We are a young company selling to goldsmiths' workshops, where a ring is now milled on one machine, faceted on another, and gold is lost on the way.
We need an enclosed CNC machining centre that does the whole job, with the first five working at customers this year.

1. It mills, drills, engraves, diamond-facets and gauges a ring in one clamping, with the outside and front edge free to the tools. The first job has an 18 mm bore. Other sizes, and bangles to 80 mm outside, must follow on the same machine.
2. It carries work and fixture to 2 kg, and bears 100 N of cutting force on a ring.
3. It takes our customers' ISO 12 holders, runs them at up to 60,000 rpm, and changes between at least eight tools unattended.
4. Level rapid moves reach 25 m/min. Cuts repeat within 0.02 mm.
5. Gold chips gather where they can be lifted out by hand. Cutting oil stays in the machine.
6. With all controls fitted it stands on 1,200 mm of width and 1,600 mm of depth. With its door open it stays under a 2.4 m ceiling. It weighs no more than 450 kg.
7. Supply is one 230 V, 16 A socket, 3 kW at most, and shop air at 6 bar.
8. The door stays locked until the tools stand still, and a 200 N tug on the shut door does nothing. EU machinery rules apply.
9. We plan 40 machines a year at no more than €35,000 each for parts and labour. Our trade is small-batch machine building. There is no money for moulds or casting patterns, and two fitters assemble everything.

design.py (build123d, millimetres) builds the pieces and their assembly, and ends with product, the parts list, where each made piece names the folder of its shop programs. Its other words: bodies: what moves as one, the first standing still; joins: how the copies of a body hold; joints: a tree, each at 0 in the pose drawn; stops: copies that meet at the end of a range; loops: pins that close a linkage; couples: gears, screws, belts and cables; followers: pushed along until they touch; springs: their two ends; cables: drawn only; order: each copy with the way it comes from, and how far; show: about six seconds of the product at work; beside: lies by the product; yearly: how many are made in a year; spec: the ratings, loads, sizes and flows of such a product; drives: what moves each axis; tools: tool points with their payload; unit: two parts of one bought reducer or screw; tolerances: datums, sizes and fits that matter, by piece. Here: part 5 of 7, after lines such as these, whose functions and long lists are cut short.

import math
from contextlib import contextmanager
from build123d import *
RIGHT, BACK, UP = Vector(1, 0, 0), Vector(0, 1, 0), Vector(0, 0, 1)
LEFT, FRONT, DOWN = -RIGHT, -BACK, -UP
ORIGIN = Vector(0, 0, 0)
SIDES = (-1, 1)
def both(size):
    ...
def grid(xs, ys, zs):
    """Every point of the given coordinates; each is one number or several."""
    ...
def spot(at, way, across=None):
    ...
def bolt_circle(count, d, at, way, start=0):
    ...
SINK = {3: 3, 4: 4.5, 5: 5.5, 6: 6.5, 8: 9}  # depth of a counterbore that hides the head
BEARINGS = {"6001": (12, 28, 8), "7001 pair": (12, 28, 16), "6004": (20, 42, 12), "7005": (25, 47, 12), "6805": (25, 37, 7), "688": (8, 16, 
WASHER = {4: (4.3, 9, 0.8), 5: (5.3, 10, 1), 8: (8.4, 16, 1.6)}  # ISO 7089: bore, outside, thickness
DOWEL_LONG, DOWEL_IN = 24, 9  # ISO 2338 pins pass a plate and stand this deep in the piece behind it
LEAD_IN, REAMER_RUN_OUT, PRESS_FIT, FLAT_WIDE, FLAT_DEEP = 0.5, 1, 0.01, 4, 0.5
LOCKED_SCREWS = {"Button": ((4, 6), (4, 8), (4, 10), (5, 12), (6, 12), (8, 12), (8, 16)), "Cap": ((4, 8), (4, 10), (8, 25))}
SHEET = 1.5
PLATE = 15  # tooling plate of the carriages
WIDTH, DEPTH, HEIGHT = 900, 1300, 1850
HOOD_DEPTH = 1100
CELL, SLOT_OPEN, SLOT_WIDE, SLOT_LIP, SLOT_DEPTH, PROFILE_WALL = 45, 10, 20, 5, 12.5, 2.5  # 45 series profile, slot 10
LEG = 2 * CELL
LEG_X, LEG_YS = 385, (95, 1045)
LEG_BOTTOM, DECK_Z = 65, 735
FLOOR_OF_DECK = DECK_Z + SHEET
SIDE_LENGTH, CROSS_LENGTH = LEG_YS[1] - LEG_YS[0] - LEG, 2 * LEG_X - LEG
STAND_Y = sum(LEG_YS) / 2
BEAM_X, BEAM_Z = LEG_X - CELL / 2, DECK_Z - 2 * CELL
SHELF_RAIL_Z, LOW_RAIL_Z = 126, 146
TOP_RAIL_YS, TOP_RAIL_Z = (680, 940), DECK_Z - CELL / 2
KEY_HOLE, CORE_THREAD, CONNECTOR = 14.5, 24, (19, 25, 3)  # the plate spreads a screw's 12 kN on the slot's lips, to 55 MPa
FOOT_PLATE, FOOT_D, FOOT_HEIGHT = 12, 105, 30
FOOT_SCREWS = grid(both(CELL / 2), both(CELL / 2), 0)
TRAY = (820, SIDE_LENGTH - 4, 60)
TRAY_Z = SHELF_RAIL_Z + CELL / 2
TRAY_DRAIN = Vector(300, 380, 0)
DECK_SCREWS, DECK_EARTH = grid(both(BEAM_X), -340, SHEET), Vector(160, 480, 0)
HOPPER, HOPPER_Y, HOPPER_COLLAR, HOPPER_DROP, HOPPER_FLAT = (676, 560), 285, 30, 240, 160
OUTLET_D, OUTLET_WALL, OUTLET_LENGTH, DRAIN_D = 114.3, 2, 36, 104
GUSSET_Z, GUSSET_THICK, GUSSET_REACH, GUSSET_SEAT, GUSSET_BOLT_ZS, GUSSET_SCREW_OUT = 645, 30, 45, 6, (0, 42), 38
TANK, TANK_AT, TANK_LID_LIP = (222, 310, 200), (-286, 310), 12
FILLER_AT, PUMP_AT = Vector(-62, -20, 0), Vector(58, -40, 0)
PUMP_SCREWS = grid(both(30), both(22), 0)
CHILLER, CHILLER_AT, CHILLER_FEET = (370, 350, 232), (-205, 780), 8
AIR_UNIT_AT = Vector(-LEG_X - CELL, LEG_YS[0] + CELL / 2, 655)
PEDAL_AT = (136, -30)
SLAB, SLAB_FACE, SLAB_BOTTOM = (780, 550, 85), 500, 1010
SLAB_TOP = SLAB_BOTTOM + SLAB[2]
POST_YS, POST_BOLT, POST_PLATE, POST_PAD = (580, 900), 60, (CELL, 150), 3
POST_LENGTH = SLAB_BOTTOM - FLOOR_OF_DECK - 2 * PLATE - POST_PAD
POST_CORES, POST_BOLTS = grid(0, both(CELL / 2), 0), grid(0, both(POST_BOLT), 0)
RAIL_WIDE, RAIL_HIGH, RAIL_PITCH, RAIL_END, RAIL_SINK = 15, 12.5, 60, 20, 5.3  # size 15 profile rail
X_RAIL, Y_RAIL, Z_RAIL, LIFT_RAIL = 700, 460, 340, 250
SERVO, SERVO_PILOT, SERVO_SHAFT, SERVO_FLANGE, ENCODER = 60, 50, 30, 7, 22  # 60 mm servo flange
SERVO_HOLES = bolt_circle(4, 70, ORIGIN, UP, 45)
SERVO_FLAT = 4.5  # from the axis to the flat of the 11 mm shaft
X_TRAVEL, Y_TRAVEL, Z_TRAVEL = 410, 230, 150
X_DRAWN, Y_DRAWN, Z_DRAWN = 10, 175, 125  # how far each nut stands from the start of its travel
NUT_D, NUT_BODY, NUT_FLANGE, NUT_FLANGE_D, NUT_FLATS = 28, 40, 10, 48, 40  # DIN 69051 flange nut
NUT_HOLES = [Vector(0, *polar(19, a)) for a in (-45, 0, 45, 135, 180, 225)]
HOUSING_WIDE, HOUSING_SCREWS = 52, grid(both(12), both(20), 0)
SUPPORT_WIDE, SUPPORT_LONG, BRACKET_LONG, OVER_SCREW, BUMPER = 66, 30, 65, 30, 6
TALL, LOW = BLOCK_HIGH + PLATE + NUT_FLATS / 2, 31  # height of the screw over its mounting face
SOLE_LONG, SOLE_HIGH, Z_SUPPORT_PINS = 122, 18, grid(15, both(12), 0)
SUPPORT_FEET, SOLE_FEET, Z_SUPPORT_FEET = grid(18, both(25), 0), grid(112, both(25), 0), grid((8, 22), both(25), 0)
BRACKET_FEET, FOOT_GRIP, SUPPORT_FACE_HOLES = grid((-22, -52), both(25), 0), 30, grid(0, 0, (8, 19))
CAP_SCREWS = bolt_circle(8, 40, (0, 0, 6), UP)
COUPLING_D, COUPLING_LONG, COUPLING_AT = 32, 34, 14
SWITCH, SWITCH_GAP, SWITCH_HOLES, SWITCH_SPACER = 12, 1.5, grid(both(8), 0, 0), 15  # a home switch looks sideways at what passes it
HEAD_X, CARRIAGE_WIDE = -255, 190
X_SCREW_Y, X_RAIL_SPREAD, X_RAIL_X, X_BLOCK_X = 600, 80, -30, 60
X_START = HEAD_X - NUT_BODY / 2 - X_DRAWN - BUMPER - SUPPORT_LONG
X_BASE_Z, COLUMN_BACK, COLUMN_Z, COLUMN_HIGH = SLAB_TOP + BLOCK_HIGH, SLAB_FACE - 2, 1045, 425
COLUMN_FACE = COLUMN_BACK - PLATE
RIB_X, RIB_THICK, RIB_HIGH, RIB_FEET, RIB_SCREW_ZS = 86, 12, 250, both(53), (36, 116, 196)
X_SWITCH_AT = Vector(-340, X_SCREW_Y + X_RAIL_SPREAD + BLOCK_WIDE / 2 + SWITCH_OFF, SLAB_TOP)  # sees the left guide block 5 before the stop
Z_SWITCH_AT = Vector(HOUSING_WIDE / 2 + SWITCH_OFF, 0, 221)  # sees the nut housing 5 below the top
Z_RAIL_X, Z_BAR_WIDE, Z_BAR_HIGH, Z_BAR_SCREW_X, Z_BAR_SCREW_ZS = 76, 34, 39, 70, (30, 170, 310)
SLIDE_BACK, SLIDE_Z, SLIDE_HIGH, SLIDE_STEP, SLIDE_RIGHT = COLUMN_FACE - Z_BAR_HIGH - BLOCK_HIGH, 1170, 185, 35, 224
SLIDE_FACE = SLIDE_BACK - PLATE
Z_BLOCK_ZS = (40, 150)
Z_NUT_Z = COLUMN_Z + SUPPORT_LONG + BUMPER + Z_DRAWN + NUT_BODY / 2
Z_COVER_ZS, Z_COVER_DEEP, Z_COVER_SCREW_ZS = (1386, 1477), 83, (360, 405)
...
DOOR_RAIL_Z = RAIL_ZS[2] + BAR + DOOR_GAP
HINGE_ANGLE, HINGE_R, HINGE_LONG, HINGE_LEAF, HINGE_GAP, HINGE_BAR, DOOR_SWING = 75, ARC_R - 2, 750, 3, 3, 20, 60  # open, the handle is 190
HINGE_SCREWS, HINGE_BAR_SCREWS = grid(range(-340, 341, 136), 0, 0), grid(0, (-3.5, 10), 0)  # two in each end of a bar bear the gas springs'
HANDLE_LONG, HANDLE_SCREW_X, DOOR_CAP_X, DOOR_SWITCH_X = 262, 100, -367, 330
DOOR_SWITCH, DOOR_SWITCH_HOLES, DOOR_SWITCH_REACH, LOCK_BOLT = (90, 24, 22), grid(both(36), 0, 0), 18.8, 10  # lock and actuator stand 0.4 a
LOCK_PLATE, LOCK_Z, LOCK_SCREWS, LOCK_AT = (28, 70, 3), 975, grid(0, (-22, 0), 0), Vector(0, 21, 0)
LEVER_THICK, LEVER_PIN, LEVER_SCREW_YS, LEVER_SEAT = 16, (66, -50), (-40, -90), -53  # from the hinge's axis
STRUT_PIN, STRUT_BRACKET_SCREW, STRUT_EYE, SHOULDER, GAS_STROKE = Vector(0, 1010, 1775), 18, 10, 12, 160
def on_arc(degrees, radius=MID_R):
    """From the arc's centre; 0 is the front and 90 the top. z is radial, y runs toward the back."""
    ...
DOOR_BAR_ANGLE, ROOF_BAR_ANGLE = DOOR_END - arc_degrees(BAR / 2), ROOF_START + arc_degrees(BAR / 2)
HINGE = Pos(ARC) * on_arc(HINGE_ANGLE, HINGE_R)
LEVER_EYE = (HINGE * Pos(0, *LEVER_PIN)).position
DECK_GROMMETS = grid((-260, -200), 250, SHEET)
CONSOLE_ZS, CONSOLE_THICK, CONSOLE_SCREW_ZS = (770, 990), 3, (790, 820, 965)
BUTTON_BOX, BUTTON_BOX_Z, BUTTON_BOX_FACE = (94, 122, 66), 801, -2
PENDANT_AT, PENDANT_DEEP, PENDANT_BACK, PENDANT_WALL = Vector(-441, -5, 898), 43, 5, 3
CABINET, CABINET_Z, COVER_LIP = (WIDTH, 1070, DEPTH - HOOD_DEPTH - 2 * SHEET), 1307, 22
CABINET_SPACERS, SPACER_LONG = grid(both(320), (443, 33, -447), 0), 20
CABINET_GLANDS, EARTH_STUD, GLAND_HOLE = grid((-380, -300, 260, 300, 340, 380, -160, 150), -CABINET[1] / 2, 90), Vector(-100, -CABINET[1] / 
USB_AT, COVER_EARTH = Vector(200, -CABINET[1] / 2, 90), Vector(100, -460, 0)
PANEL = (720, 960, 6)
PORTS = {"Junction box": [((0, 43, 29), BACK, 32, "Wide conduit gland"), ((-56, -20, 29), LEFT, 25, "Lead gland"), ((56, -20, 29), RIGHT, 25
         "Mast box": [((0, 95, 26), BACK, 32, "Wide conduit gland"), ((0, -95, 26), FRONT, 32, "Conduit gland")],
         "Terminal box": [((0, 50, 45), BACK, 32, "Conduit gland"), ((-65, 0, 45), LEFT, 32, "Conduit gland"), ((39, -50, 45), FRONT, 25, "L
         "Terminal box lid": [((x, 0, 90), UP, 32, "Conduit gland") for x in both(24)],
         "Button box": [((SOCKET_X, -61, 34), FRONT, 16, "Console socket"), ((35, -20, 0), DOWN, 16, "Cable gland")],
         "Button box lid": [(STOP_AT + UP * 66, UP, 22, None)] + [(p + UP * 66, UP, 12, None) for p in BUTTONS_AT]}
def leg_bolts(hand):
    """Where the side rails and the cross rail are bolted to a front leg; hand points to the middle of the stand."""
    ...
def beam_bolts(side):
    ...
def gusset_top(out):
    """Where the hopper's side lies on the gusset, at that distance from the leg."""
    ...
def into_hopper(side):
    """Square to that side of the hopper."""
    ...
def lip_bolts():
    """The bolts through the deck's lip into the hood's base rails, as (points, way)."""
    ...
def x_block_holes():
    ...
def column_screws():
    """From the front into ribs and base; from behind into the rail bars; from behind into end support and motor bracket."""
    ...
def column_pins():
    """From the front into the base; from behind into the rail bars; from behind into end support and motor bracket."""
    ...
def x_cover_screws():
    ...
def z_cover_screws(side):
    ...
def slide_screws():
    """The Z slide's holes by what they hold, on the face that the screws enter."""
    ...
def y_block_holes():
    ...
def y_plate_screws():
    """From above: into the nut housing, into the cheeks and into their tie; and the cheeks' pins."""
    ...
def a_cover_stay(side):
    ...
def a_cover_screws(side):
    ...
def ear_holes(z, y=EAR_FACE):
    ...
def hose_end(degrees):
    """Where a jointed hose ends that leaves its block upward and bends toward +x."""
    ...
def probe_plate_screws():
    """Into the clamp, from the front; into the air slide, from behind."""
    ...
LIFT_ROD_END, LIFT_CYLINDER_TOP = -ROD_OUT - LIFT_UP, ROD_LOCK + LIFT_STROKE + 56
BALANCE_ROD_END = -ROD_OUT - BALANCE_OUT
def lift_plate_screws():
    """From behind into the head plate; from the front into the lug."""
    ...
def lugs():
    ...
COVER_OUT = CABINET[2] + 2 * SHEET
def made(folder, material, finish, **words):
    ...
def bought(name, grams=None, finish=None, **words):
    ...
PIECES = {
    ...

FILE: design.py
    "A buffer": made("a_buffer", "rubber NBR", "black rubber"),
}


# ---------------------------------------------------------------- the assembly line
PLACES, BODIES, JOINS, BENCHES = {}, {"frame": []}, [], [[]]


def direction(at, way):
    return (at * Pos(way)).position - at.position


def point(at, *xyz):
    return (at * Pos(*xyz)).position


def place(piece, places, body="frame"):
    """Adds copies of a piece to a body, and gives their names."""
    known = PLACES.setdefault(piece, [])
    names = [f"{piece}-{len(known) + k + 1}" for k in range(len(places))]
    known += places
    BODIES.setdefault(body, []).extend(names)
    return names


def step(names, way=None, travel=80, **words):
    BENCHES[-1].append({"put": names, **({"from": way, "travel": travel} if way else {}), **words})


def fit(piece, places, way=None, travel=80, body="frame", **words):
    names = place(piece, places, body)
    step(names, way, travel, **words)
    return names


def fit_unit(parts, at, way=None, travel=80):
    """The parts of one bought unit, {piece: body}, in one step."""
    names = [place(piece, [at], body)[0] for piece, body in parts.items()]
    step(names, way, travel)
    return names


def fit_bearing(size, at, way, inner, outer, travel=80):
    return fit_unit({f"Bearing {size} inner ring": inner, f"Bearing {size} outer ring": outer}, at, way, travel)


def join(how, *pairs):
    JOINS.extend([a, b, how] for a, b in pairs)


def screw(kind, size, length, at, points, way, sink=0, body="frame", lift=2):
    """Screws driven along way into the holes at points of the piece that stands at at; their heads bear sink below.
    On the slab's posts and on all that moves, those that have no locking patch go in with medium threadlocker."""
    name = f"{kind} screw {'' if kind == 'Tapping' else 'M'}{size}x{length}" + ", thread lock" * ((size, length) in LOCKED_SCREWS.get(kind, ()))
    PIECES[name] = {"bought": {"Cap": "ISO4762 M", "Button": "ISO7380 M", "Countersunk": "ISO10642 M", "Set": "ISO4026 M", "Tapping": "TAPPING "}[kind] + f"{size}x{length}", "finish": "stainless steel"}
    return fit(name, [at * spot(p + way * sink, -way) for p in points], direction(at, -way), length + abs(sink) + lift, body)


def sunk(size, length, at, points, way, body="frame"):
    return screw("Cap", size, length, at, points, way, SINK[size], body)


def dowels(d, at, points, way, into, body, length=DOWEL_LONG):
    """Pins driven along way from the points, tight in the copy named into."""
    name = f"Dowel {d}x{length}"
    PIECES[name] = bought(f"ISO2338 {d}x{length}")
    pins = fit(name, [at * spot(p, way) for p in points], direction(at, -way), length + 2, body)
    join("press", *((pin, into) for pin in pins))
    return pins


@contextmanager
def bench(name, way=None, travel=80, **words):
    """What is put within is built aside, and then goes in as one."""
    BENCHES.append([])
    yield
    steps = BENCHES.pop()
    BENCHES[-1].append({"group": name, "steps": steps})
    step(["@" + name], way, travel, **words)


DECK_STUD = spot(DECK_EARTH + Vector(0, HOOD_DEPTH / 2, DECK_Z), DOWN, BACK)


def slot_nuts(points, normal, along, travel):
    """Nuts slid along a slot whose mouth has the given normal."""
    for p in points:
        fit("Slot nut", [spot(p, normal, along.cross(normal))], along, travel)


def connector_plates(at, points, way, through, along, travel):
    """Slid along the far slot of the profile at at, for the screws that pass it along way."""
    normal = direction(at, way)
    for p in sorted((point(at, *(p + way * (through - SLOT_LIP))) for p in points), key=along.dot):
        fit("Connector plate", [spot(p, -normal, along.cross(normal))], along, travel)


def connector_screws(at, points, way, through):
    screw("Button", 8, 30, at, points, way, through - SLOT_LIP - CONNECTOR[2])


def fit_trough(name, size, at):
    trough_name, = fit(name, [at])
    for way in (RIGHT, LEFT):
        join("weld", (fit(f"{name} side", [at * spot(way * (size[0] / 2 - SHEET), way, UP.cross(way))], way, 20)[0], trough_name))
    return trough_name


def build_stand():
    legs = [("Left leg", 1, Pos(-LEG_X, LEG_YS[0], LEG_BOTTOM)), ("Right leg", -1, Pos(LEG_X, LEG_YS[0], LEG_BOTTOM)),
            ("Left leg", 1, Pos(LEG_X, LEG_YS[1], LEG_BOTTOM) * Rot(0, 0, 180)), ("Right leg", -1, Pos(-LEG_X, LEG_YS[1], LEG_BOTTOM) * Rot(0, 0, 180))]
    beams, shelves = {side: spot((side * BEAM_X, STAND_Y, BEAM_Z), FRONT * side, RIGHT * side) for side in SIDES}, []
    for side, beam in zip(SIDES, ("Left beam", "Right beam")):
        with bench(f"{beam} side", RIGHT * side if side > 0 else None, 200):
            fit(beam, [beams[side]])
            ys = sorted([DECK_SCREWS[0].Y + HOOD_DEPTH / 2] + [y + end for y in POST_YS for end in both(POST_BOLT)])
            slot_nuts(grid(side * BEAM_X, ys, DECK_Z), UP, BACK, SIDE_LENGTH)
            connector_plates(beams[side], beam_bolts(side), LEFT, CELL, BACK, SIDE_LENGTH)
            for k, (name, hand, at) in enumerate(leg for leg in legs if leg[2].position.X * side > 0):
                outward = direction(at, FRONT)
                if k:
                    shelves += fit("Shelf rail", [spot((side * LEG_X, STAND_Y, SHELF_RAIL_Z), FRONT)], outward, 100)
                with bench(f"{beam} leg {k + 1}", outward, 100):
                    fit(name, [at])
                    for points, way in zip(leg_bolts(hand), (BACK, RIGHT * hand)):
                        connector_plates(at, points, way, LEG, UP, DECK_Z - LEG_BOTTOM)
                    plate = at * Pos(0, 0, -FOOT_PLATE)
                    fit("Foot plate", [plate], DOWN)
                    screw("Cap", 8, 25, plate, FOOT_SCREWS, UP, 7)
                    with bench(f"{beam} foot {k + 1}", DOWN):
                        fit_unit({"Foot pad": "frame", "Foot stem": "frame"}, at * Pos(0, 0, -LEG_BOTTOM))
                        fit("Foot nut", [plate * Pos(0, 0, -8)], UP)
            for name, hand, at in (leg for leg in legs if leg[2].position.X * side > 0):
                connector_screws(at, leg_bolts(hand)[0], BACK, LEG)
        if side < 0:
            rails = [(y, LOW_RAIL_Z) for y in (LEG_YS[0] + CELL / 2, LEG_YS[1] - CELL / 2)] + [(y, TOP_RAIL_Z) for y in TOP_RAIL_YS]
            fit("Cross rail", [spot((0, y, z), RIGHT) for y, z in rails], RIGHT)
    for name, hand, at in legs:
        connector_screws(at, leg_bolts(hand)[1], RIGHT * hand, LEG)
    for side in SIDES:
        connector_screws(beams[side], beam_bolts(side), LEFT, CELL)
    gussets = [Pos(side * (LEG_X - CELL), LEG_YS[0] - CELL / 2, GUSSET_Z) * Rot(0, 0, 90 + 90 * side) for side in SIDES]
    for side, at in zip(SIDES, gussets):
        slot_nuts([at.position + UP * z for z in GUSSET_BOLT_ZS], LEFT * side, UP, 120)
        fit("Gusset", [at], LEFT * side)
        screw("Cap", 8, 16, at, grid(GUSSET_REACH, 0, GUSSET_BOLT_ZS), LEFT, GUSSET_REACH - GUSSET_SEAT)
    slot_nuts([AIR_UNIT_AT + UP * 56], LEFT, UP, 60)
    fit_unit(dict.fromkeys(("Air regulator", "Air bowl", "Air knob", "Dump valve"), "frame"), Pos(AIR_UNIT_AT), LEFT)
    screw("Button", 8, 16, Pos(AIR_UNIT_AT), [Vector(-4, 0, 56)], RIGHT)

    tray = Pos(0, STAND_Y, TRAY_Z)
    with bench("tray", path=[UP * 40, RIGHT * 900]):
        tray_name = fit_trough("Tray", TRAY, tray)
        fit("Drain cock", [tray * Pos(TRAY_DRAIN + UP * SHEET)], UP, 100)
        fit("Panel nut", [tray * spot(TRAY_DRAIN, DOWN)], DOWN, 40)
    join("rests", *((tray_name, shelf) for shelf in shelves))
    chiller = Pos(*CHILLER_AT, TRAY_Z + SHEET)
    ports = [spot((x, -CHILLER[1] / 2, z), FRONT) for x, z in ((-50, 205), (16, 195), (20, 150), (128, 24))] + [Pos(x, y, CHILLER_FEET + CHILLER[2]) for x, y in ((-75, -100), (-140, 40))]
    names = place("Chiller case", [chiller]) + place("Chiller condenser", [chiller]) + place("Chiller port", [chiller * p for p in ports])
    step(names, path=[UP * 80, RIGHT * 900])
    join("rests", (names[0], tray_name))
    tank = Pos(*TANK_AT, TRAY_Z + SHEET)
    top = tank * Pos(0, 0, TANK[2] + SHEET)
    with bench("tank", path=[UP * 80, RIGHT * 900]):
        tank_name = fit_trough("Tank", TANK, tank)
        with bench("tank lid", UP, 205):
            lid, = fit("Tank lid", [top * Rot(0, 180, 0)])
            neck, _ = fit_unit({"Filler neck": "frame", "Filler cap": "frame"}, top * Pos(FILLER_AT), UP)
            fit("Coolant pump", [top * Pos(PUMP_AT)], UP, 205)
            screw("Cap", 4, 8, top * Pos(PUMP_AT), PUMP_SCREWS, UP, -SHEET)
    join("rests", (tank_name, tray_name), (lid, tank_name))
    join("snap", (neck, lid))

    deck, hopper = Pos(0, HOOD_DEPTH / 2, DECK_Z), Pos(0, HOPPER_Y, DECK_Z - HOPPER_COLLAR - HOPPER_DROP)
    with bench("deck", UP, 320):  # TIG-welded, with the hopper's and the deck's corners
        hopper_name, = fit("Hopper", [hopper])
        join("weld", (fit("Outlet", [hopper * Pos(0, 0, -OUTLET_LENGTH)], DOWN)[0], hopper_name))
        deck_name, = fit("Deck", [deck], UP)
        join("weld", (deck_name, hopper_name))
        fit_earth_stud(DECK_STUD)
    screw("Button", 8, 12, deck, DECK_SCREWS, DOWN)
    for at in gussets:
        seat_at = at * spot(gusset_top(GUSSET_SCREW_OUT) + into_hopper(-1) * SHEET, into_hopper(-1))
        fit("Sealing washer", [seat_at], direction(seat_at, UP), 20)
        screw("Button", 8, 16, seat_at, [ORIGIN], DOWN, -1.5)
    join("rests", (fit("Chip basket", [hopper * Pos(0, 0, SHEET)], UP, 300)[0], hopper_name))
    join("snap", *((name, deck_name) for name in fit("Grommet", [deck * Pos(p - UP * SHEET) for p in DECK_GROMMETS], UP)))
    fit_unit(dict.fromkeys(("Pedal base", "Pedal treadle", "Pedal cover"), "frame"), Pos(*PEDAL_AT, 0), FRONT, 300)


def fit_servo(kind, at, way, case, rotor, travel=80):
    return fit_unit({f"Servo {kind} case": case, f"Servo {kind} encoder": case, f"Servo {kind} rotor": rotor}, at, way, travel)


def bolt_servo(at, body):
    screw("Cap", 4, 16, at, SERVO_HOLES, UP, -SERVO_FLANGE, body)


def fit_rails(piece, length, places, body="frame"):
    for at in places:
        fit(piece, [at], direction(at, UP), body=body)
        screw("Cap", 4, 16, at, grid(rail_holes(length), 0, RAIL_HIGH), DOWN, RAIL_SINK, body)


def fit_blocks(places, way, travel, body):
    for at in places:
        fit("Guide block", [at], way, travel, body)


def fit_switch(at, body="frame", raised=0):
    if raised:
        fit("Switch spacer", [at * Pos(p) for p in SWITCH_HOLES], direction(at, UP), 30, body)
    fit("Home switch", [at * Pos(0, 0, raised)], direction(at, UP), 30, body)
    screw("Cap", 3, 30 if raised else 16, at, SWITCH_HOLES, DOWN, -SWITCH - raised, body)


def fit_ball_screw(axis, base, height, drawn, carriage):
    """The screw with its nut, into the housing on the carriage. base: x along the screw, z up from the mounting face."""
    nut = base * Pos(SUPPORT_LONG + BUMPER + drawn + NUT_BODY / 2, 0, height)
    names = place(f"{axis} ball screw", [base * spot((0, 0, height), RIGHT)], f"{axis} screw") + place(f"{axis} ball nut", [nut], carriage)
    step(names, direction(base, RIGHT), 600)
    screw("Cap", 5, 20, nut, NUT_HOLES, LEFT, -NUT_BODY / 2 - NUT_FLANGE, carriage)


def fit_screw_drive(axis, base, height, travel, servo, body, bolt_down):
    """Supports, bearings, coupling and motor. Gives the names of the motor's parts and of the two bumpers."""
    along, end, turning, prefix = direction(base, RIGHT), motor_face(travel), f"{axis} screw", "Z " if height == LOW else ""
    on_axis = lambda s, way: base * spot((s, 0, height), way)
    bumpers = []
    for name, at, s, way in (("end support", base, SUPPORT_LONG, -along), ("motor bracket", base * Pos(end, 0, 0), end - BRACKET_LONG - BUMPER, along)):
        with bench(f"{axis} {name}", way, 130):
            support, = fit(prefix + name if prefix else name.capitalize(), [at], body=body)
            bumpers += fit("Bumper", [on_axis(s, RIGHT)], -way, body=body)
            join("glue", (bumpers[-1], support))
    bolt_down()
    fit_bearing("7001 pair", on_axis(1, RIGHT), -along, turning, body, 40)
    cap = on_axis(0, LEFT)
    fit("Bearing cap", [cap], -along, 20, body)
    sunk(3, 10, cap, CAP_SCREWS, DOWN, body)
    fit("Screw locknut", [on_axis(1, LEFT)], -along, 20, turning)
    inner, _ = fit_bearing("6001", on_axis(end - 62, RIGHT), along, turning, body)
    coupling, = fit("Coupling", [on_axis(end - COUPLING_AT, LEFT)], along, 60, turning)
    motor = base * spot((end, 0, height), LEFT, UP)
    names = fit_servo(servo, motor, along, body, turning, 40)
    bolt_servo(motor, body)
    join("press", (inner, f"{axis} ball screw-1"))  # the outer ring floats
    join("clamp", (coupling, f"{axis} ball screw-1"), (coupling, names[2]))
    return names, bumpers


def bolt_to_granite(base, travel):
    top = UP * (TALL + OVER_SCREW)
    feet = SUPPORT_FEET + [p + RIGHT * motor_face(travel) for p in BRACKET_FEET]
    screw("Cap", 6, 45, base, [p + top for p in feet], DOWN, top.Z - FOOT_GRIP)
    sunk(6, 25, base, [p + UP * SOLE_HIGH for p in SOLE_FEET], DOWN)


MOTORS, BUMPERS, EARTHED_BOXES = {}, {}, []
X_AXIS = Pos(X_START, X_SCREW_Y, SLAB_TOP)
Y_AXIS = spot((Y_SCREW_X, SLAB_FACE, SLAB_BOTTOM), DOWN, BACK)
Z_AXIS = spot((HEAD_X, COLUMN_FACE, COLUMN_Z), FRONT, UP)
COLUMN, SLIDE = Pos(HEAD_X, COLUMN_FACE, COLUMN_Z), Pos(HEAD_X, SLIDE_BACK, SLIDE_Z)
Y_BOX, MAST_BOX_AT = spot((0, Y_NUT_Y + Y_BOX_Y, Y_PLATE_Z), DOWN), spot((MAST_AT.X + MAST[0] / 2, MAST_AT.Y, MAST_BOX_Z), RIGHT)


def build_granite():
    """The posts; then the slab with everything that hangs under it."""
    posts = grid(both(BEAM_X), POST_YS, FLOOR_OF_DECK)
    heads = [Pos(p + UP * (2 * PLATE + POST_LENGTH)) * Rot(180, 0, 0) for p in posts]
    for k, (p, head) in enumerate(zip(posts, heads)):
        with bench(f"post {k + 1}", UP):
            fit("Post", [Pos(p + UP * (PLATE + POST_LENGTH / 2))])
            for at in (Pos(p), head):
                fit("Post plate", [at], direction(at, DOWN))
                sunk(8, 25, at, POST_CORES, UP)
        screw("Cap", 8, 25, Pos(p), POST_BOLTS, DOWN, -PLATE)
    fit("Isolation pad", [head * Pos(0, 0, -POST_PAD) for head in heads], UP)
    with bench("granite", UP, 300):
        fit("Granite slab", [Pos(0, SLAB_FACE, SLAB_BOTTOM)])
        fit_rails("Y rail", Y_RAIL, [spot((x, SLAB_FACE + Y_RAIL / 2, SLAB_BOTTOM), DOWN, BACK) for x in both(Y_RAIL_X)])
        fit_blocks([spot((x, Y_NUT_Y + y, SLAB_BOTTOM), DOWN, BACK) for y in Y_BLOCK_YS[::-1] for x in both(Y_RAIL_X)], FRONT, Y_RAIL, "Y carriage")
        cover = spot(MAGAZINE_COVER_AT, DOWN, LEFT)
        fit("Magazine cover", [cover], DOWN)
        screw("Button", 4, 10, cover, MAGAZINE_COVER_SCREWS, DOWN, -SHEET)
        plate = Pos(0, Y_NUT_Y, Y_PLATE_Z)
        with bench("Y carriage", DOWN, 150):
            build_rotary_unit(plate)
            fit("Nut housing", [spot((Y_SCREW_X, Y_NUT_Y, Y_PLATE_Z), DOWN, BACK)], DOWN, body="Y carriage")
            sunk(5, 20, plate, y_plate_screws()[0], DOWN, "Y carriage")
            fit_ball_screw("Y", Y_AXIS, TALL, Y_DRAWN, "Y carriage")
        sunk(4, 16, plate, y_block_holes(), UP, "Y carriage")
        fit_box("Junction box", JUNCTION_BOX, Y_BOX, "Y carriage")
        MOTORS["Y"], BUMPERS["Y"] = fit_screw_drive("Y", Y_AXIS, TALL, Y_TRAVEL, "400 W", "frame", lambda: bolt_to_granite(Y_AXIS, Y_TRAVEL))
        fit_switch(spot(Y_SWITCH_AT, DOWN, BACK))
        fit("Valve block", [spot(VALVE_BLOCK_AT, DOWN, LEFT)], DOWN)
        screw("Cap", 4, 25, spot(VALVE_BLOCK_AT, DOWN, LEFT), VALVE_BLOCK_SCREWS, DOWN, -14)
    for head in heads:
        screw("Cap", 8, 30, head, POST_BOLTS, DOWN, -PLATE)


def build_x_axis():
    body, base = "X carriage", Pos(HEAD_X, X_SCREW_Y, X_BASE_Z)
    (front, bars, feet), (base_pins, bar_pins, support_pins) = column_screws(), column_pins()
    fit_rails("X rail", X_RAIL, [Pos(X_RAIL_X, X_SCREW_Y + y, SLAB_TOP) for y in both(X_RAIL_SPREAD)])
    fit_blocks([Pos(HEAD_X + x, X_SCREW_Y + y, SLAB_TOP) for x in both(X_BLOCK_X)[::-1] for y in both(X_RAIL_SPREAD)], LEFT, 260, body)
    fit_switch(Pos(X_SWITCH_AT))
    with bench("X carriage", UP, 200):
        fit("X base", [base], body=body)
        fit("Nut housing", [base * Pos(0, 0, PLATE)], UP, body=body)
        fit("Rib", [base * Pos(x, 0, PLATE) for x in both(RIB_X)], UP, body=body)
        sunk(5, 20, base, HOUSING_SCREWS + grid(both(RIB_X), RIB_FEET, 0), UP, body)
        column, = fit("Column", [COLUMN], FRONT, body=body)
        dowels(5, COLUMN, base_pins, BACK, column, body)
        sunk(5, 20, COLUMN, front, BACK, body)
        for name, x in zip(("Left rail bar", "Right rail bar"), both(Z_RAIL_X)):
            fit(name, [COLUMN * Pos(x, 0, 0)], FRONT, body=body)
        dowels(5, COLUMN, bar_pins, FRONT, column, body)
        sunk(5, 20, COLUMN, bars, FRONT, body)
        fit_switch(COLUMN * spot(Z_SWITCH_AT, FRONT, UP), body, SWITCH_SPACER)
        on_bar = lambda x, z: COLUMN * spot((x, -Z_BAR_HIGH, z), FRONT, UP)
        fit_rails("Z rail", Z_RAIL, [on_bar(x, Z_RAIL / 2) for x in both(Z_RAIL_X)], body)
        fit_blocks([on_bar(x, SLIDE_Z + z - COLUMN_Z) for z in Z_BLOCK_ZS for x in both(Z_RAIL_X)], UP, 200, "Z slide")
        with bench("Z slide", FRONT, 120):
            fit("Z slide", [SLIDE], body="Z slide")
            fit("Z nut housing", [spot((HEAD_X, SLIDE_BACK, Z_NUT_Z), BACK, UP)], BACK, body="Z slide")
            sunk(5, 20, SLIDE, slide_screws()["nut"], BACK, "Z slide")
            fit_ball_screw("Z", Z_AXIS, LOW, Z_DRAWN, "Z slide")
            fit_out_slide()
        sunk(4, 16, SLIDE, slide_screws()["blocks"], BACK, "Z slide")
        MOTORS["Z"], BUMPERS["Z"] = fit_screw_drive("Z", Z_AXIS, LOW, Z_TRAVEL, "400 W brake", body, lambda: sunk(6, 20, COLUMN, feet, FRONT, body))
        dowels(6, COLUMN, support_pins, FRONT, column, body)
        build_head()
        fit_ball_screw("X", X_AXIS, TALL, X_DRAWN, body)
    sunk(4, 16, base, x_block_holes(), DOWN, body)
    MOTORS["X"], BUMPERS["X"] = fit_screw_drive("X", X_AXIS, TALL, X_TRAVEL, "400 W", "frame", lambda: bolt_to_granite(X_AXIS, X_TRAVEL))
    cover = X_AXIS * spot((motor_face(X_TRAVEL) / 2, 0, TALL + OVER_SCREW + SHEET), DOWN)
    fit("X cover", [cover], LEFT, 640)
    screw("Button", 4, 8, cover, x_cover_screws(), UP)
    fit("Conduit gland", [COLUMN * spot(p, BACK) for p in COLUMN_GLANDS], BACK, 20, body)
    cover = spot((HEAD_X, COLUMN_BACK - Z_COVER_DEEP, sum(Z_COVER_ZS) / 2), BACK, LEFT)
    with bench("Z cover", UP, 120):
        name, = fit("Z cover", [cover], body=body)
        holes = [Vector(-p.X, p.Y, 0) for p in HEAD_VALVE_SCREWS]
        fit("Head valves", [cover * Pos((holes[0] + holes[1]) / 2 + UP * SHEET)], BACK, body=body)
        screw("Button", 4, 8, cover, holes, UP, body=body)
        top = (Z_COVER_ZS[1] - Z_COVER_ZS[0]) / 2
        join("snap", *((grommet, name) for grommet in fit("Grommet", [cover * spot(p, BACK) for p in grid(Z_COVER_GROMMET_XS, top - SHEET, Z_COVER_GROMMET_DEEP)], UP, body=body)))
    for side in SIDES:
        screw("Button", 4, 8, cover, z_cover_screws(side), LEFT * side, body=body)

    with bench("mast", UP):
        fit("Mast foot", [Pos(MAST_AT)])
        fit("Mast", [Pos(MAST_AT + UP * MAST_FOOT[2])], UP)
        sunk(6, 20, Pos(MAST_AT), MAST_SCREWS, UP)
    screw("Cap", 6, 25, Pos(MAST_AT), MAST_FOOT_BOLTS, DOWN, -MAST_FOOT[2])
    fit_box("Mast box", MAST_BOX, MAST_BOX_AT)
    fit_box("Terminal box", TERMINAL_BOX, Pos(TERMINAL_BOX_AT))


TILT = Pos(0, A_Y, A_Z)
CRADLE_AT = TILT * Pos(0, SET_BACK, 0)
B_AXIS = CRADLE_AT * spot(ORIGIN, BACK)
MAGAZINE_AT = TILT * Pos(-CHEEK_X - CHEEK / 2, 0, MAGAZINE_TOP)


def fit_nozzle(hose, degrees, at, hole, way, body):
    tip = at * hose_end(degrees)
    names = place("Nozzle block", [at], body) + place(hose, [at], body) + place("Nozzle collar", [tip], body) + place("Nozzle tip", [tip], body)
    step(names, direction(at, -way), 20)
    screw("Cap", 4, 25, at, [hole], way, body=body)


def fit_holder(at, way, body):
    holder, _ = fit_unit({"Tool holder": body, "Cutter": body}, at, way, 55)
    return holder


def fit_pulley(piece, at, way, shaft_radius, z, body, travel=40):
    name, = fit(piece, [at], way, travel, body)
    screw("Set", 3, 4, at, [Vector(shaft_radius + 4, 0, z)], LEFT, body=body)
    return name


def build_cradle():
    on_b = lambda z, way=UP: B_AXIS * spot((0, 0, z), way)
    cradle, = fit("Cradle", [CRADLE_AT], body="cradle")
    size, length, out = TRUNNION_DOWEL
    tips = [p + FRONT * out for p in ear_holes(TRUNNION_PIN_Z)]
    dowels(size, CRADLE_AT, tips[::2], BACK, cradle, "cradle", length)
    join("press", *((pin, cradle) for pin in fit("Diamond pin", [CRADLE_AT * spot(p, BACK) for p in tips[1::2]], FRONT, length + 2, "cradle")))
    for z, way in zip(B_BEARING_ZS, (FRONT, BACK)):  # back to back, preloaded by the locknut
        fit_bearing("7005", on_b(z), way, "faceplate", "cradle", 40)
    join("press", (fit("Lip seal", [on_b(CRADLE_FACE)], FRONT, 20, "cradle")[0], cradle))
    shaft, = fit("B shaft", [B_AXIS], FRONT, body="faceplate")
    join("press", (fit("Drive pin", [on_b(COLLET_SEAT - 3.5) * Pos(DRIVE_PIN)], FRONT, 20, "faceplate")[0], shaft))
    fit("Key", [B_AXIS * Pos(KEY_FLOOR, 0, B_KEY_Z)], body="faceplate", path=[RIGHT * 4, BACK * 40])
    fit("B pulley", [on_b(B_BELT_Z)], BACK, 40, "faceplate")
    fit("Shaft locknut", [on_b(B_BELT_Z + 11)], BACK, 20, "faceplate")
    nose = on_b(COLLET_SEAT)
    fit("Faceplate", [nose], FRONT, 20, "faceplate")
    screw("Cap", 4, 12, nose, FACEPLATE_SCREWS, UP, 3.5, "faceplate")
    collet, = fit("Collet", [on_b(COLLET_TIP)], FRONT, 20, "faceplate")
    screw("Button", 4, 12, nose, COLLET_SCREWS, UP, -COLLET_FLANGE[1], "faceplate")
    fit("Drawbar spring", [on_b(SPRING_SEAT)], BACK, 50, "faceplate")
    fit("Washer M8", [on_b(SPRING_TOP)], BACK, 20, "drawbar")
    fit("Drawbar", [on_b(DRAWBAR_HEAD)], BACK, DRAWBAR + 20, "drawbar")
    fit("Collet cone", [on_b(COLLET_TIP)], FRONT, 30, "drawbar")
    screw("Set", 8, JAM_SCREW, B_AXIS, [UP * COLLET_TIP], UP, body="drawbar")
    join("clamp", (fit("Ring", [on_b(COLLET_TIP - RING_PROUD)], FRONT, 20, "faceplate")[0], collet))
    plate, back = CRADLE_AT * Pos(0, CRADLE_BACK, 0), CRADLE_BACK + B_PLATE
    motor = CRADLE_AT * spot((0, back, -B_MOTOR_DROP), FRONT, UP)
    with bench("B motor", BACK, 40):
        MOTORS["B"] = fit_servo("200 W short", motor, None, "cradle", "B motor")
        fit_pulley("B motor pulley", CRADLE_AT * spot((0, B_BELT_Z, -B_MOTOR_DROP), BACK, UP), FRONT, SERVO_FLAT, 15, "B motor")
        fit("B motor plate", [plate], FRONT, 40, "cradle")
        bolt_servo(motor, "cradle")
    fit("B belt", [CRADLE_AT * spot((0, B_BELT_Z + 1, 0), BACK, DOWN)], body="cradle", in_place="wound")  # hung on the motor's pulley, and drawn over the large one in the open pocket
    fit("Washer M4", [plate * spot(p + BACK * B_PLATE, BACK) for p in B_PLATE_SCREWS], BACK, 20, "cradle")
    screw("Cap", 4, 20, plate, B_PLATE_SCREWS, FRONT, -B_PLATE - WASHER[4][2], "cradle")
    fit("B cover", [plate], BACK, 30, "cradle")
    sunk(4, 16, plate, [p + BACK * B_PLATE for p in B_COVER_SCREWS], FRONT, "cradle")
    fit_unit({"Release cylinder": "cradle", "Release piston": "release piston"}, on_b(back), BACK, 20)
    screw("Cap", 5, 45, on_b(back), RELEASE_SCREWS, DOWN, -RELEASE_LONG, "cradle")
    for side in SIDES:
        at = CRADLE_AT * Pos(side * NOZZLE_X, CRADLE_FACE - NOZZLE_BLOCK[0] / 2, 0) * Rot(0, 0, 90 + 90 * side)
        fit_nozzle("Table hose", TABLE_HOSE, at, Vector(0, side * NOZZLE_BLOCK[0] / 2, NOZZLE_SCREW_ZS[0]), FRONT * side, "cradle")

def build_rotary_unit(plate):
    body, left, right = "Y carriage", TILT * Pos(-CHEEK_X, 0, 0), TILT * Pos(CHEEK_X, 0, 0)
    gear = TILT * spot(LEFT * CRADLE_X, LEFT, FRONT)
    adapter, (_, cheek_screws, tie_screws, pins) = gear * Pos(0, 0, GEAR_STEPS[2]), y_plate_screws()
    plate_name, = fit("Y plate", [plate], body=body)
    with bench("A drive", DOWN):
        cheek, = fit("Left cheek", [left], body=body)
        stop_pins = dowels(A_BUFFER[0], left, [p + RIGHT * A_BUFFER[2] for p in A_STOPS], LEFT, cheek, body)
        join("glue", *zip(fit("A buffer", [left * spot(p, RIGHT) for p in A_STOPS], RIGHT, 20, body), stop_pins))  # with rubber-toughened cyanoacrylate
        fit_unit({"Gear case": body, "Gear output": "cradle", "Wave generator": "A motor"}, gear, LEFT, 40)
        fit("Motor adapter", [adapter], LEFT, 30, body)
        screw("Cap", 5, 45, adapter, [p + UP * ADAPTER_THICK for p in GEAR_BOLTS], DOWN, 7, body)
        motor = adapter * spot(UP * ADAPTER_THICK, DOWN, FRONT)
        MOTORS["A"] = fit_servo("200 W brake", motor, LEFT, body, "A motor", 40)
        bolt_servo(motor, body)
        screw("Set", 4, 6, gear, [Vector(0, -SERVO_FLAT - 6, GENERATOR_SCREW)], BACK, body="A motor")
        screw("Button", 8, 12, adapter, [ADAPTER_PLUG], BACK, body=body)
        cover = left * spot((-CHEEK - 1, 0, A_COVER_TOP), DOWN, LEFT)
        with bench("A cover", UP, 120):
            fit("A cover", [cover], body=body)
            fit("Cover stay", [cover * spot(a_cover_stay(-1) + BACK * SHEET, BACK, UP)], DOWN, 70, body)
            for side in SIDES:
                screw("Button", 4, 8, cover, [a_cover_stay(side)], FRONT * side, body=body)
        for side in SIDES:
            screw("Button", 4, 8, cover, a_cover_screws(side), FRONT * side, body=body)
        magazine, = fit("Magazine", [MAGAZINE_AT], UP, body=body)
        sunk(5, 25, MAGAZINE_AT, MAGAZINE_SCREWS, DOWN, body)
        fit("Tool setter", [MAGAZINE_AT * Pos(SETTER_AT)], UP, 20, body)
        for pocket in POCKETS[:-1]:  # the last place belongs to the holder in the spindle
            join("rests", (fit_holder(MAGAZINE_AT * Pos(pocket + UP * HOLDER_FLANGE), UP, body), magazine))
        trunnion_at = TILT * Pos(-CRADLE_X, 0, 0)
        fit("Drive trunnion", [trunnion_at], RIGHT, 20, "cradle")
        sunk(5, 20, trunnion_at, bolt_circle(6, 32, RIGHT * TRUNNION[0], LEFT), LEFT, "cradle")
    with bench("A tail", DOWN):
        fit("Right cheek", [right], body=body)
        inner, _ = fit_bearing("6004", right * spot(RIGHT * 4, RIGHT), RIGHT, "cradle", body, 30)
        with bench("tail trunnion", LEFT, 30):
            block_name, = fit("Tail trunnion", [TILT * Pos(CRADLE_X, 0, 0)], body="cradle")
            pin, = fit("Trunnion pin", [TILT * spot(RIGHT * CRADLE_BODY, RIGHT)], RIGHT, 20, "cradle")
        join("press", (pin, block_name), (inner, pin))  # the outer ring floats
        fit_switch(right * spot(A_SWITCH_AT, UP, BACK), body)
    dowels(6, plate, pins, DOWN, plate_name, body)
    sunk(6, 25, plate, cheek_screws, DOWN, body)
    tie = plate * Pos(0, TIE_Y, 0)
    fit("Cheek tie", [tie], DOWN, body=body)
    sunk(6, 25, plate, tie_screws, DOWN, body)
    for side in SIDES:
        screw("Cap", 6, 25, tie, grid(side * (CHEEK_X + CHEEK), 0, TIE_SCREW_ZS), LEFT * side, SINK[6], body, CHEEK_RIB + 2)
    with bench("cradle", path=[BACK * (TRUNNION_DOWEL[2] + 1), DOWN * 220]):
        build_cradle()
    sunk(6, 50, CRADLE_AT, [p + FRONT * TRUNNION[1] for p in ear_holes(TRUNNION_SCREW_Z)], BACK, "cradle")


CLAMP_AT, HEAD = Pos(HEAD_X, SPINDLE_Y, CLAMP_Z), Pos(SWIVEL_X, SWIVEL_Y, HEAD_Z)
WHEEL_AXIS = HEAD * spot(UP * WHEEL_Z, RIGHT, DOWN)
LIFT = Pos(HEAD_X + LIFT_X, LIFT_FACE, HEAD_Z)
HEAD_BOX = LIFT * spot(UP * (JUNCTION_BOX_Z - HEAD_Z), FRONT)
LIFT_CYLINDER = Pos(HEAD_X + LIFT_X, SLIDE_FACE - CYLINDER_AXIS, LIFT_MOUNT_Z + MOUNT[2])
BALANCE_CYLINDER = Pos(HEAD_X + BALANCE_X, SLIDE_BACK + CYLINDER_AXIS, BALANCE_Z + MOUNT[2])
PROBE_PLATE_AT = CLAMP_AT * Pos(0, -CLAMP[1] / 2, 0)
PROBE_SLIDE_AT = PROBE_PLATE_AT * Pos(PROBE_X, -PROBE_PLATE_THICK, PROBE_SLIDE_Z)
PROBE_AT = PROBE_SLIDE_AT * Pos(0, -PROBE_SLIDE[1] - PROBE_REACH, 0)


def fit_out_slide():
    """What is screwed to the Z slide before it goes onto its blocks."""
    body, holes = "Z slide", slide_screws()
    fit("Cylinder mount", [Pos(HEAD_X + BALANCE_X, SLIDE_BACK, BALANCE_Z)], BACK, body=body)
    sunk(4, 16, SLIDE, holes["balance"], BACK, body)
    fit("Cylinder mount", [Pos(HEAD_X + LIFT_X, SLIDE_FACE, LIFT_MOUNT_Z) * Rot(0, 0, 180)], FRONT, body=body)
    fit_blocks([LIFT * spot((x, LIFT_PLATE[1], SLIDE_Z + z - HEAD_Z), BACK, UP) for x in both(LIFT_RAIL_X) for z in LIFT_BLOCK_ZS], FRONT, 40, body)
    sunk(4, 16, SLIDE, holes["lift"] + holes["lift blocks"], FRONT, body)
    fit("Spindle clamp", [CLAMP_AT], FRONT, body=body)
    dowels(5, SLIDE, holes["clamp pins"], FRONT, "Z slide-1", body)
    sunk(6, 20, SLIDE, holes["clamp"], FRONT, body)
    join("press", (fit("Stop anvil", [SLIDE * Pos(ANVIL_AT)], UP, 20, body)[0], "Z slide-1"))


def build_fork():
    body, fork, housing = "fork", HEAD * Pos(0, 0, FORK_Z), HEAD * Pos(HOUSING_X, 0, WHEEL_Z)
    with bench("fork", DOWN, 40):
        fit("Fork", [fork], body=body)
        fit("Wheel housing", [housing], DOWN, 20, body)
        screw("Cap", 4, 25, fork, FORK_HOUSING_SCREWS, DOWN, 4.2, body)
        screw("Button", 4, 6, housing, [GREASE_PLUG], BACK, body=body)
        screw("Cap", 3, 4, fork, [FORK_END_SCREW], RIGHT, body=body)
        on_axle = lambda y, side: HEAD * spot(IDLER_AT + BACK * (side * y), BACK * side)
        for side in SIDES:
            fit("Washer M5", [on_axle(IDLER_WEB / 2, side)], BACK * side, 30, body)
            fit("Idler", [on_axle(IDLER_Y - IDLER_WIDE / 2, side)], BACK * side, 30, body)
        screw("Cap", 5, 40, on_axle(IDLER_Y + IDLER_WIDE / 2, -1), [ORIGIN], DOWN, body=body)
        fit("Lock nut M5", [on_axle(IDLER_Y + IDLER_WIDE / 2, 1)], BACK, 20, body)
    screw("Cap", 3, 16, fork, [p + DOWN * FORK_HIGH for p in FORK_SCREWS], UP, 11.5, body)
    for z, way in ((HOUSING_X, LEFT), (HOUSING_X + WHEEL_HOUSING_LONG - BEARINGS["708"][2], RIGHT)):  # back to back; the locknut preloads them through the pulley
        fit_bearing("708", WHEEL_AXIS * Pos(0, 0, z), way, "wheel", body, 20)
    with bench("wheel", LEFT, 60):
        fit("Wheel shaft", [WHEEL_AXIS], body="wheel")
        fit("Diamond wheel", [WHEEL_AXIS], LEFT, 40, "wheel")
        nose = WHEEL_AXIS * Pos(0, 0, WHEEL_ZS[0])
        fit("Wheel nose", [nose], LEFT, 20, "wheel")
        screw("Cap", 4, 12, nose, [UP * NOSE_PROFILE[0][1]], UP, body="wheel")
        screw("Set", 4, 6, WHEEL_AXIS, [WHEEL_FLATS[0] + LEFT * 6], RIGHT, body="wheel")
        for lug in lugs():
            fit("Diamond tool", [WHEEL_AXIS * spot(lug * TOOL_SEAT, lug, UP)], direction(WHEEL_AXIS, lug), 20, "wheel")
        screw("Set", 3, 8, WHEEL_AXIS, [lug * TOOL_SCREW + UP * WHEEL_ZS[0] for lug in lugs()], UP, body="wheel")
    pulley_at = WHEEL_AXIS * Pos(0, 0, WHEEL_PULLEY_X) * Rot(0, 0, 180)
    fit_pulley("Wheel pulley", pulley_at, RIGHT, 4 - FLAT_DEEP, WHEEL_PULLEY_WIDE / 2, "wheel", 20)
    fit("Wheel locknut", [pulley_at * Pos(0, 0, WHEEL_PULLEY_WIDE)], RIGHT, 20, "wheel")
    fit("Wheel belt", [HEAD], body=body, in_place="wound")


def build_diamond_head():
    body, top = "head", HEAD * Pos(0, 0, HEAD_PLATE)
    plate, = fit("Head plate", [HEAD], body=body)
    fit("Air manifold", [HEAD * Pos(MANIFOLD_AT)], UP, 20, body)
    screw("Cap", 4, 25, HEAD, [MANIFOLD_AT + BACK * 4 + DOWN * HEAD_PLATE], UP, 13, body)
    fit("Air elbow", [HEAD * spot(MANIFOLD_AT + Vector(0, -MANIFOLD[1] / 2, 18), FRONT)], FRONT, 20, body)
    (_, lower), _ = (fit_bearing("6805", HEAD * Pos(0, 0, z), way, "fork", body, 30) for z, way in ((0, DOWN), (UPPER_BEARING_Z, UP)))
    with bench("swivel shaft", DOWN, 40):
        shaft, = fit("Swivel shaft", [HEAD], body="fork")
        fit_pulley("Swivel pulley", HEAD * Pos(0, 0, SWIVEL_BELT_Z), UP, SWIVEL_FLAT.X, 5.5, "fork", 50)
        inner, outer = fit_bearing("688", HEAD * Pos(0, 0, FORK_Z - 2), DOWN, "wheel motor", "fork", 20)
    fit("Shaft locknut", [HEAD * Pos(0, 0, UPPER_BEARING_Z + BEARINGS["6805"][2])], UP, 20, "fork")
    motor = top * spot(ORIGIN, DOWN, FRONT)
    with bench("wheel motor", UP, 80):
        MOTORS["wheel"] = fit_servo("200 W", motor, None, body, "wheel motor")
        drive, = fit("Drive shaft", [HEAD * Rot(0, 0, -90)], DOWN, 40, "wheel motor")
        screw("Set", 3, 4, HEAD, [Vector(0, -SERVO_FLAT - 4, DRIVE_SCREW_Z)], BACK, body="wheel motor")
    bolt_servo(motor, body)
    join("press", (lower, plate), (outer, shaft), (inner, drive))
    fit_pulley("Wheel pulley", HEAD * spot(UP * (WHEEL_BELT_Z + WHEEL_PULLEY_WIDE / 2), DOWN), DOWN, DRIVE_FLAT.Y, WHEEL_PULLEY_WIDE / 2, "wheel motor", 20)
    motor = top * spot(RIGHT * MOTOR_SPACING, DOWN, BACK)
    with bench("swivel motor", UP, 60):
        MOTORS["swivel"] = fit_servo("200 W", motor, None, body, "swivel motor")
        fit_pulley("Swivel motor pulley", HEAD * spot((MOTOR_SPACING, 0, SWIVEL_BELT_Z), UP, BACK), DOWN, SERVO_FLAT, 23, "swivel motor")
    screw("Cap", 4, 45, motor, SERVO_HOLES, UP, -SERVO_FLANGE, body)
    for piece, z in (("Heavy washer M4", 0), ("Lock nut M4", HEAVY_WASHER)):
        fit(piece, [motor * Pos(p + UP * (HEAD_PLATE + z)) for p in SERVO_HOLES], DOWN, 12, body)
    fit("Swivel belt", [HEAD * Pos(0, 0, SWIVEL_BELT_Z + 1)], body=body, in_place="wound")
    build_fork()
    head_screws, lug_screws = lift_plate_screws()
    with bench("lift plate", BACK, 40):
        fit("Lift plate", [LIFT], body=body)
        fit_rails("Lift rail", LIFT_RAIL, [LIFT * spot((x, LIFT_PLATE[1], LIFT_RAIL / 2), BACK, UP) for x in both(LIFT_RAIL_X)], body)
        fit("Rod lug", [LIFT * Pos(0, LIFT_PLATE[1], LUG_Z)], BACK, 30, body)
        sunk(4, 16, LIFT, lug_screws, BACK, body)
    sunk(5, 16, LIFT, head_screws, FRONT, body)
    fit_box("Junction box", JUNCTION_BOX, HEAD_BOX, body)


def fit_cylinder(name, at, nut_z, rod_body):
    with bench(f"{name} cylinder", UP, 260):
        fit_unit({f"{name} cylinder": "Z slide", f"{name} rod": rod_body}, at)
        fit("Thin nut M6", [at * Pos(0, 0, nut_z)], DOWN, 20, rod_body)


def build_head():
    body, nose = "Z slide", Pos(HEAD_X, SPINDLE_Y, SPINDLE_NOSE_Z)
    case, _, rotor = fit_unit({"Spindle": body, "Spindle cap": body, "Spindle rotor": "spindle"}, nose, UP, 200)
    screw("Cap", 6, 40, CLAMP_AT, CLAMP_SCREWS, BACK, CLAMP_SINK, body)
    join("clamp", (case, "Spindle clamp-1"))
    join("clamp", (fit_holder(nose, DOWN, "spindle"), rotor))  # the spindle's own sprung gripper pulls the stud into the taper
    fit("Needle valve", [SLIDE * Pos(NEEDLE_VALVE_AT)], FRONT, 20, body)
    screw("Cap", 4, 25, SLIDE, [NEEDLE_VALVE_AT], BACK, -16, body)
    side, _ = NOZZLE_BLOCK
    nozzle = CLAMP_AT * Pos(CLAMP_NOZZLE + Vector(-side / 2, 0, NOZZLE_SCREW_ZS[1])) * Rot(180, 0, 0)
    fit_nozzle("Spindle hose", SPINDLE_HOSE, nozzle, Vector(-side / 2, 0, NOZZLE_SCREW_ZS[1]), RIGHT, body)
    clamp_screws, slide = probe_plate_screws()
    with bench("probe", FRONT, 60):
        fit("Probe plate", [PROBE_PLATE_AT], body=body)
        fit_unit({"Probe slide": body, "Probe rods": "probe"}, PROBE_SLIDE_AT, FRONT, 30)
        screw("Cap", 4, 16, PROBE_PLATE_AT, slide, FRONT, body=body)
        fit("Probe amplifier", [PROBE_PLATE_AT * Pos(AMPLIFIER_AT)], FRONT, 30, body)
        screw("Cap", 3, 25, PROBE_PLATE_AT * Pos(AMPLIFIER_AT), AMPLIFIER_SCREWS, BACK, -18, body)
        holder = PROBE_SLIDE_AT * Pos(0, -PROBE_SLIDE[1], 0)
        fit("Probe holder", [holder], FRONT, 30, "probe")
        screw("Cap", 3, 20, holder, [p + FRONT * (2 * PROBE_REACH) for p in PROBE_HOLDER_SCREWS], BACK, 4, "probe")
        fit_unit({"Probe": "probe", "Probe boot": "probe"}, PROBE_AT, DOWN, 100)
        screw("Set", 3, 4, PROBE_AT, [Vector(0, -8, -5)], BACK, body="probe")
    sunk(4, 10, PROBE_PLATE_AT, clamp_screws, BACK, body)
    with bench("diamond head", DOWN, 300):
        build_diamond_head()
    fit_cylinder("Lift", LIFT_CYLINDER, LIFT_ROD_END + MOUNT[2], "head")
    arm = LIFT * Pos(0, 0, LIFT_RAIL)
    with bench("lift stop", UP, 30):
        fit("Stop arm", [arm], body="head")
        fit("Lift stop", [arm * Pos(LIFT_STOP_AT + DOWN * LIFT_STOP_OUT)], UP, 20, "head")
        fit("Stop nut", [arm * Pos(LIFT_STOP_AT + UP * STOP_ARM[2])], UP, 40, "head")
    screw("Cap", 5, 25, arm, STOP_ARM_SCREWS, DOWN, -STOP_ARM[2], "head")
    foot = COLUMN * Pos(Z_RAIL_X, 0, 0)
    fit("Rod foot", [foot], DOWN, 20, "X carriage")
    screw("Cap", 5, 16, foot, ROD_FOOT_SCREWS, UP, -ROD_FOOT_THICK, "X carriage")
    fit_cylinder("Balance", BALANCE_CYLINDER, BALANCE_ROD_END + ROD_FOOT_THICK, "X carriage")  # always under air, it carries 120 of the slide's 175 N


STRUT_X = DOOR_X - (LEVER_THICK + SHOULDER) / 2
STRUT_WAY = (STRUT_PIN - LEVER_EYE).normalized()
HAND = {-1: "Left", 1: "Right"}


def lay(at, along, groove):
    return spot(at, along, groove.cross(along))


def end_screws(points, way, length=25, body="frame"):
    screw("Button", 6, length, Pos(), points, way, END_SINK, body)


def glaze(pane, gasket, pane_at, gasket_at, gasket_side, body="frame"):
    name, = fit(pane, [pane_at], body=body)
    join("glue", (fit(gasket, [gasket_at], gasket_side, 30, body)[0], name))


def build_side_frame(side):
    x, middle, along = side * SIDE_X, HOOD_DEPTH / 2, BACK * side
    fit(f"{HAND[side]} rear post", [Pos(x, REAR_Y, POST_FOOT)])
    fit("Side base rail", [lay((x, middle, RAIL_ZS[0]), along, UP)], FRONT)
    fit("Side skirt", [spot((x, middle, sum(RAIL_ZS[:2]) / 2), RIGHT)], UP)
    fit("Side rail", [lay((x, middle, RAIL_ZS[1]), along, DOWN)], UP)
    fit("Side rail", [lay((x, middle, RAIL_ZS[2]), along, UP)], UP)
    end_screws(grid(x, HOOD_DEPTH, RAIL_ZS), FRONT)
    corner, = fit(f"{HAND[side]} corner post", [Pos(x, BAR / 2, POST_FOOT)], FRONT)
    with bench(f"{HAND[side]} pane", (UP + FRONT).normalized(), 60):
        glaze("Side pane", "Side gasket", Pos(ARC + RIGHT * (x + side * (GROOVE - PANE) / 2 - PANE / 2)), Pos(ARC + RIGHT * (x + side * (GROOVE / 2 - PANE - GASKET / 2) - GASKET / 2)), LEFT * side)
    arch_name, = fit(f"{HAND[side]} arch", [Pos(ARC + RIGHT * x)], (UP + FRONT).normalized(), 60)
    end_screws(grid(x, 0, RAIL_ZS[:2]), BACK)
    for at, way, length, sink in zip(((x, 0, RAIL_ZS[2]), (x, REAR_Y, HEIGHT)), (BACK, DOWN), (30, 25), ARCH_SINKS):
        screw("Countersunk", 6, length, Pos(), [Vector(at)], way, sink + 0.03)
    if side > 0:
        join("press", *zip(fit("Cover cap", [spot(p, FRONT) for p in grid(x, 0, RAIL_ZS[1:])], FRONT, 20), (corner, arch_name)))
        lock = spot((x, 0, LOCK_Z), FRONT)
        fit("Lock plate", [lock], FRONT, 20)
        screw("Button", 4, 10, lock, LOCK_SCREWS, DOWN, -LOCK_PLATE[2])
        fit("Key release", [lock * Pos(LOCK_AT + UP * LOCK_PLATE[2])], FRONT, 20)


def fit_door_sensor(piece, z, toward, body):
    at = spot((DOOR_SWITCH_X, BAR, z), BACK, toward.cross(BACK))
    fit(piece, [at], BACK, 20, body)
    screw("Cap", 4, 30, at, DOOR_SWITCH_HOLES, DOWN, -DOOR_SWITCH[2], body)


def build_roof():
    with bench("roof pane"):
        glaze("Roof pane", "Roof gasket", Pos(ARC), Pos(ARC), DOWN)
    bar = Pos(ARC) * on_arc(ROOF_BAR_ANGLE) * Rot(0, 0, 180)
    fit("Roof hinge bar", [bar], direction(bar, BACK), 30)
    fit("Roof end rail", [lay((0, REAR_Y, HEIGHT - BAR / 2), RIGHT, FRONT)], BACK, 30)
    for side in SIDES:
        fit(f"{HAND[side]} roof rail", [Pos(ARC + RIGHT * (side * ROOF_X))], RIGHT * side, 30)
        end_screws([point(bar, *p) + RIGHT * (side * INNER_X) for p in HINGE_BAR_SCREWS] + [Vector(side * INNER_X, REAR_Y, HEIGHT - BAR / 2)], LEFT * side)
        bracket = Pos(STRUT_PIN + RIGHT * (side * DOOR_X))
        fit("Strut bracket", [bracket], DOWN, 20)
        screw("Cap", 5, 20, bracket, grid(0, both(STRUT_BRACKET_SCREW), HEIGHT - BAR - STRUT_PIN.Z - 10), UP)
    return bar


def build_door():
    body, bar = "door", Pos(ARC) * on_arc(DOOR_BAR_ANGLE)
    with bench("door pane"):
        glaze("Door pane", "Door gasket", Pos(ARC), Pos(ARC), (BACK + DOWN).normalized(), body)
    rail = lay((0, BAR / 2, DOOR_RAIL_Z), RIGHT, UP)
    rail_name, = fit("Door rail", [rail], DOWN, 30, body)
    fit("Door hinge bar", [bar], direction(bar, BACK), 30, body)
    for side in SIDES:
        fit(f"{HAND[side]} door arch", [Pos(ARC + RIGHT * (side * DOOR_X))], RIGHT * side, 30, body)
        end_screws([point(bar, *p) + RIGHT * (side * (DOOR_X + BAR / 2)) for p in HINGE_BAR_SCREWS], LEFT * side, body=body)
        end_screws([Vector(side * DOOR_X, BAR / 2, DOOR_RAIL_Z - BAR / 2)], UP, body=body)
    fit("Handle", [Pos(0, 0, DOOR_RAIL_Z)], FRONT, 30, body)
    screw("Cap", 4, 20, rail, grid(BAR / 2, 0, both(HANDLE_SCREW_X)), LEFT, 22, body)
    join("press", (fit("Cover cap", [spot((DOOR_CAP_X, 0, DOOR_RAIL_Z), FRONT)], FRONT, 20, body)[0], rail_name))
    fit_door_sensor("Door magnet", DOOR_RAIL_Z, DOWN, body)
    return bar


def build_hood():
    with bench("hood", UP, 900):
        with bench("left side"):
            build_side_frame(-1)
        with bench("front wall", RIGHT, 60):
            fit("Base rail", [lay((0, BAR / 2, RAIL_ZS[0]), RIGHT, UP)])
            skirt = spot((0, BAR / 2, sum(RAIL_ZS[:2]) / 2), FRONT)
            fit("Front skirt", [skirt], UP)
            screw("Button", 4, 6, skirt, grid(SKIRT_SCREW_XS, -5, SKIRT_THICK / 2), DOWN)
            fit("Skirt rail", [lay((0, BAR / 2, RAIL_ZS[1]), RIGHT, DOWN)], UP)
            sill = lay((0, BAR / 2, RAIL_ZS[2]), RIGHT, DOWN)
            sill_name, = fit("Sill rail", [sill], UP)
            screw("Button", 6, 25, sill, grid(0, -BAR / 2, both(SILL_SCREW_X)), BACK, SILL_SINK)
            fit_door_sensor("Door switch", RAIL_ZS[2], UP, "frame")
            join("glue", *((pad_name, sill_name) for pad_name in fit("Door pad", [spot(p, DOWN) for p in grid(both(DOOR_SWITCH_X), BAR / 2, RAIL_ZS[2] + BAR / 2)], UP, 20)))
        fit("Base rail", [lay((0, REAR_Y, RAIL_ZS[0]), LEFT, UP)], RIGHT, 60)
        fit("Rear top rail", [lay((0, REAR_Y, TOP_RAIL_HEIGHT), RIGHT, UP)], RIGHT, 60)
        with bench("roof", RIGHT, 60):
            roof_bar = build_roof()
        with bench("right side", RIGHT, 60):
            build_side_frame(1)
        for side in SIDES:
            x = side * WIDTH / 2
            end_screws(grid(x, BAR / 2, RAIL_ZS) + grid(x, REAR_Y, (RAIL_ZS[0], TOP_RAIL_HEIGHT)), LEFT * side)
            end_screws(grid(x, [ARC.Y + y for y in ROOF_SCREW_YS], HEIGHT - BAR / 2), LEFT * side, 20)
            corner = Pos(side * INNER_X, REAR_Y, TOP_RAIL_HEIGHT - BAR / 2) * Rot(0, 0, 90 + 90 * side)
            fit("Corner bracket", [corner], (DOWN + LEFT * side).normalized(), 30)
            screw("Button", 6, 12, corner, [Vector(CORNER_SCREW, 0, -4)], UP, lift=CORNER)
            screw("Button", 6, 12, corner, [Vector(4, 0, -CORNER_SCREW)], LEFT)
        with bench("door", (UP + FRONT).normalized(), 200):
            door_bar = build_door()
        fixed, moving = (bar * Pos(0, 0, HINGE_BAR / 2) for bar in (roof_bar, door_bar))
        step(place("Fixed hinge leaf", [fixed]) + place("Door hinge leaf", [moving], "door"), direction(HINGE, UP), 30)
        screw("Button", 4, 10, fixed, HINGE_SCREWS, DOWN, -HINGE_LEAF)
        screw("Button", 4, 10, moving, HINGE_SCREWS, DOWN, -HINGE_LEAF, "door")
        for side in SIDES:
            x, hand, lever = RIGHT * (side * STRUT_X), HAND[side].lower(), HINGE * Pos(side * DOOR_X, 0, 0)
            fit("Door lever", [lever], direction(lever, DOWN), 60, "door")
            for y, length in zip(LEVER_SCREW_YS, (30, 25)):
                screw("Cap", 6, length, lever, [Vector(0, y, LEVER_SEAT)], UP, body="door")
            step(place("Gas spring barrel", [spot(STRUT_PIN + x, -STRUT_WAY, RIGHT)], f"{hand} barrel") + place("Gas spring rod", [spot(LEVER_EYE + x, STRUT_WAY, RIGHT)], f"{hand} rod"), LEFT * side, 40)
            for pin, body in ((STRUT_PIN, "frame"), (LEVER_EYE, "door")):
                fit("Shoulder screw", [spot(pin + RIGHT * (side * (DOOR_X - LEVER_THICK / 2)), LEFT * side)], LEFT * side, 30, body)
    deck = Pos(0, HOOD_DEPTH / 2, DECK_Z)
    for points, way in lip_bolts():
        fit("Large washer", [deck * spot(p, -way) for p in points], -way, 20)
        screw("Button", 6, 12, deck, points, way, -1.5)


CABINET_AT = spot((0, HOOD_DEPTH, CABINET_Z), BACK, LEFT)
PANEL_AT = CABINET_AT * Pos(0, 0, SHEET + SPACER_LONG + PANEL[2])
COVER_AT = CABINET_AT * Pos(0, 0, COVER_OUT) * Rot(0, 180, 0)
CABINET_STUD, COVER_STUD = CABINET_AT * spot(EARTH_STUD + BACK * SHEET, BACK, DOWN), COVER_AT * spot(COVER_EARTH + UP * SHEET, UP, BACK)
PENDANT = spot(PENDANT_AT, FRONT)
BUTTON_BOX_AT = spot((-WIDTH / 2 - CONSOLE_THICK - BUTTON_BOX[0] / 2, BUTTON_BOX_FACE + BUTTON_BOX[2], BUTTON_BOX_Z), FRONT)


def fit_earth_stud(at):
    """at: on the sheet's face, with the lug along x."""
    screw("Button", 6, 12, at, [DOWN * SHEET], UP)
    for piece, z in (("Toothed washer", 0), ("Earth lug", 0.7), ("Lock nut M6", 1.7)):
        fit(piece, [at * Pos(0, 0, z)], direction(at, UP), 20)


def gland_at(at, name, index):
    """On a box's wall or lid, with z out of it. The power and encoder leads of a wall's gland lie one over the other."""
    where, way, _, piece = PORTS[name][index]
    return at * spot(where, way, UP if piece == "Lead gland" else None)
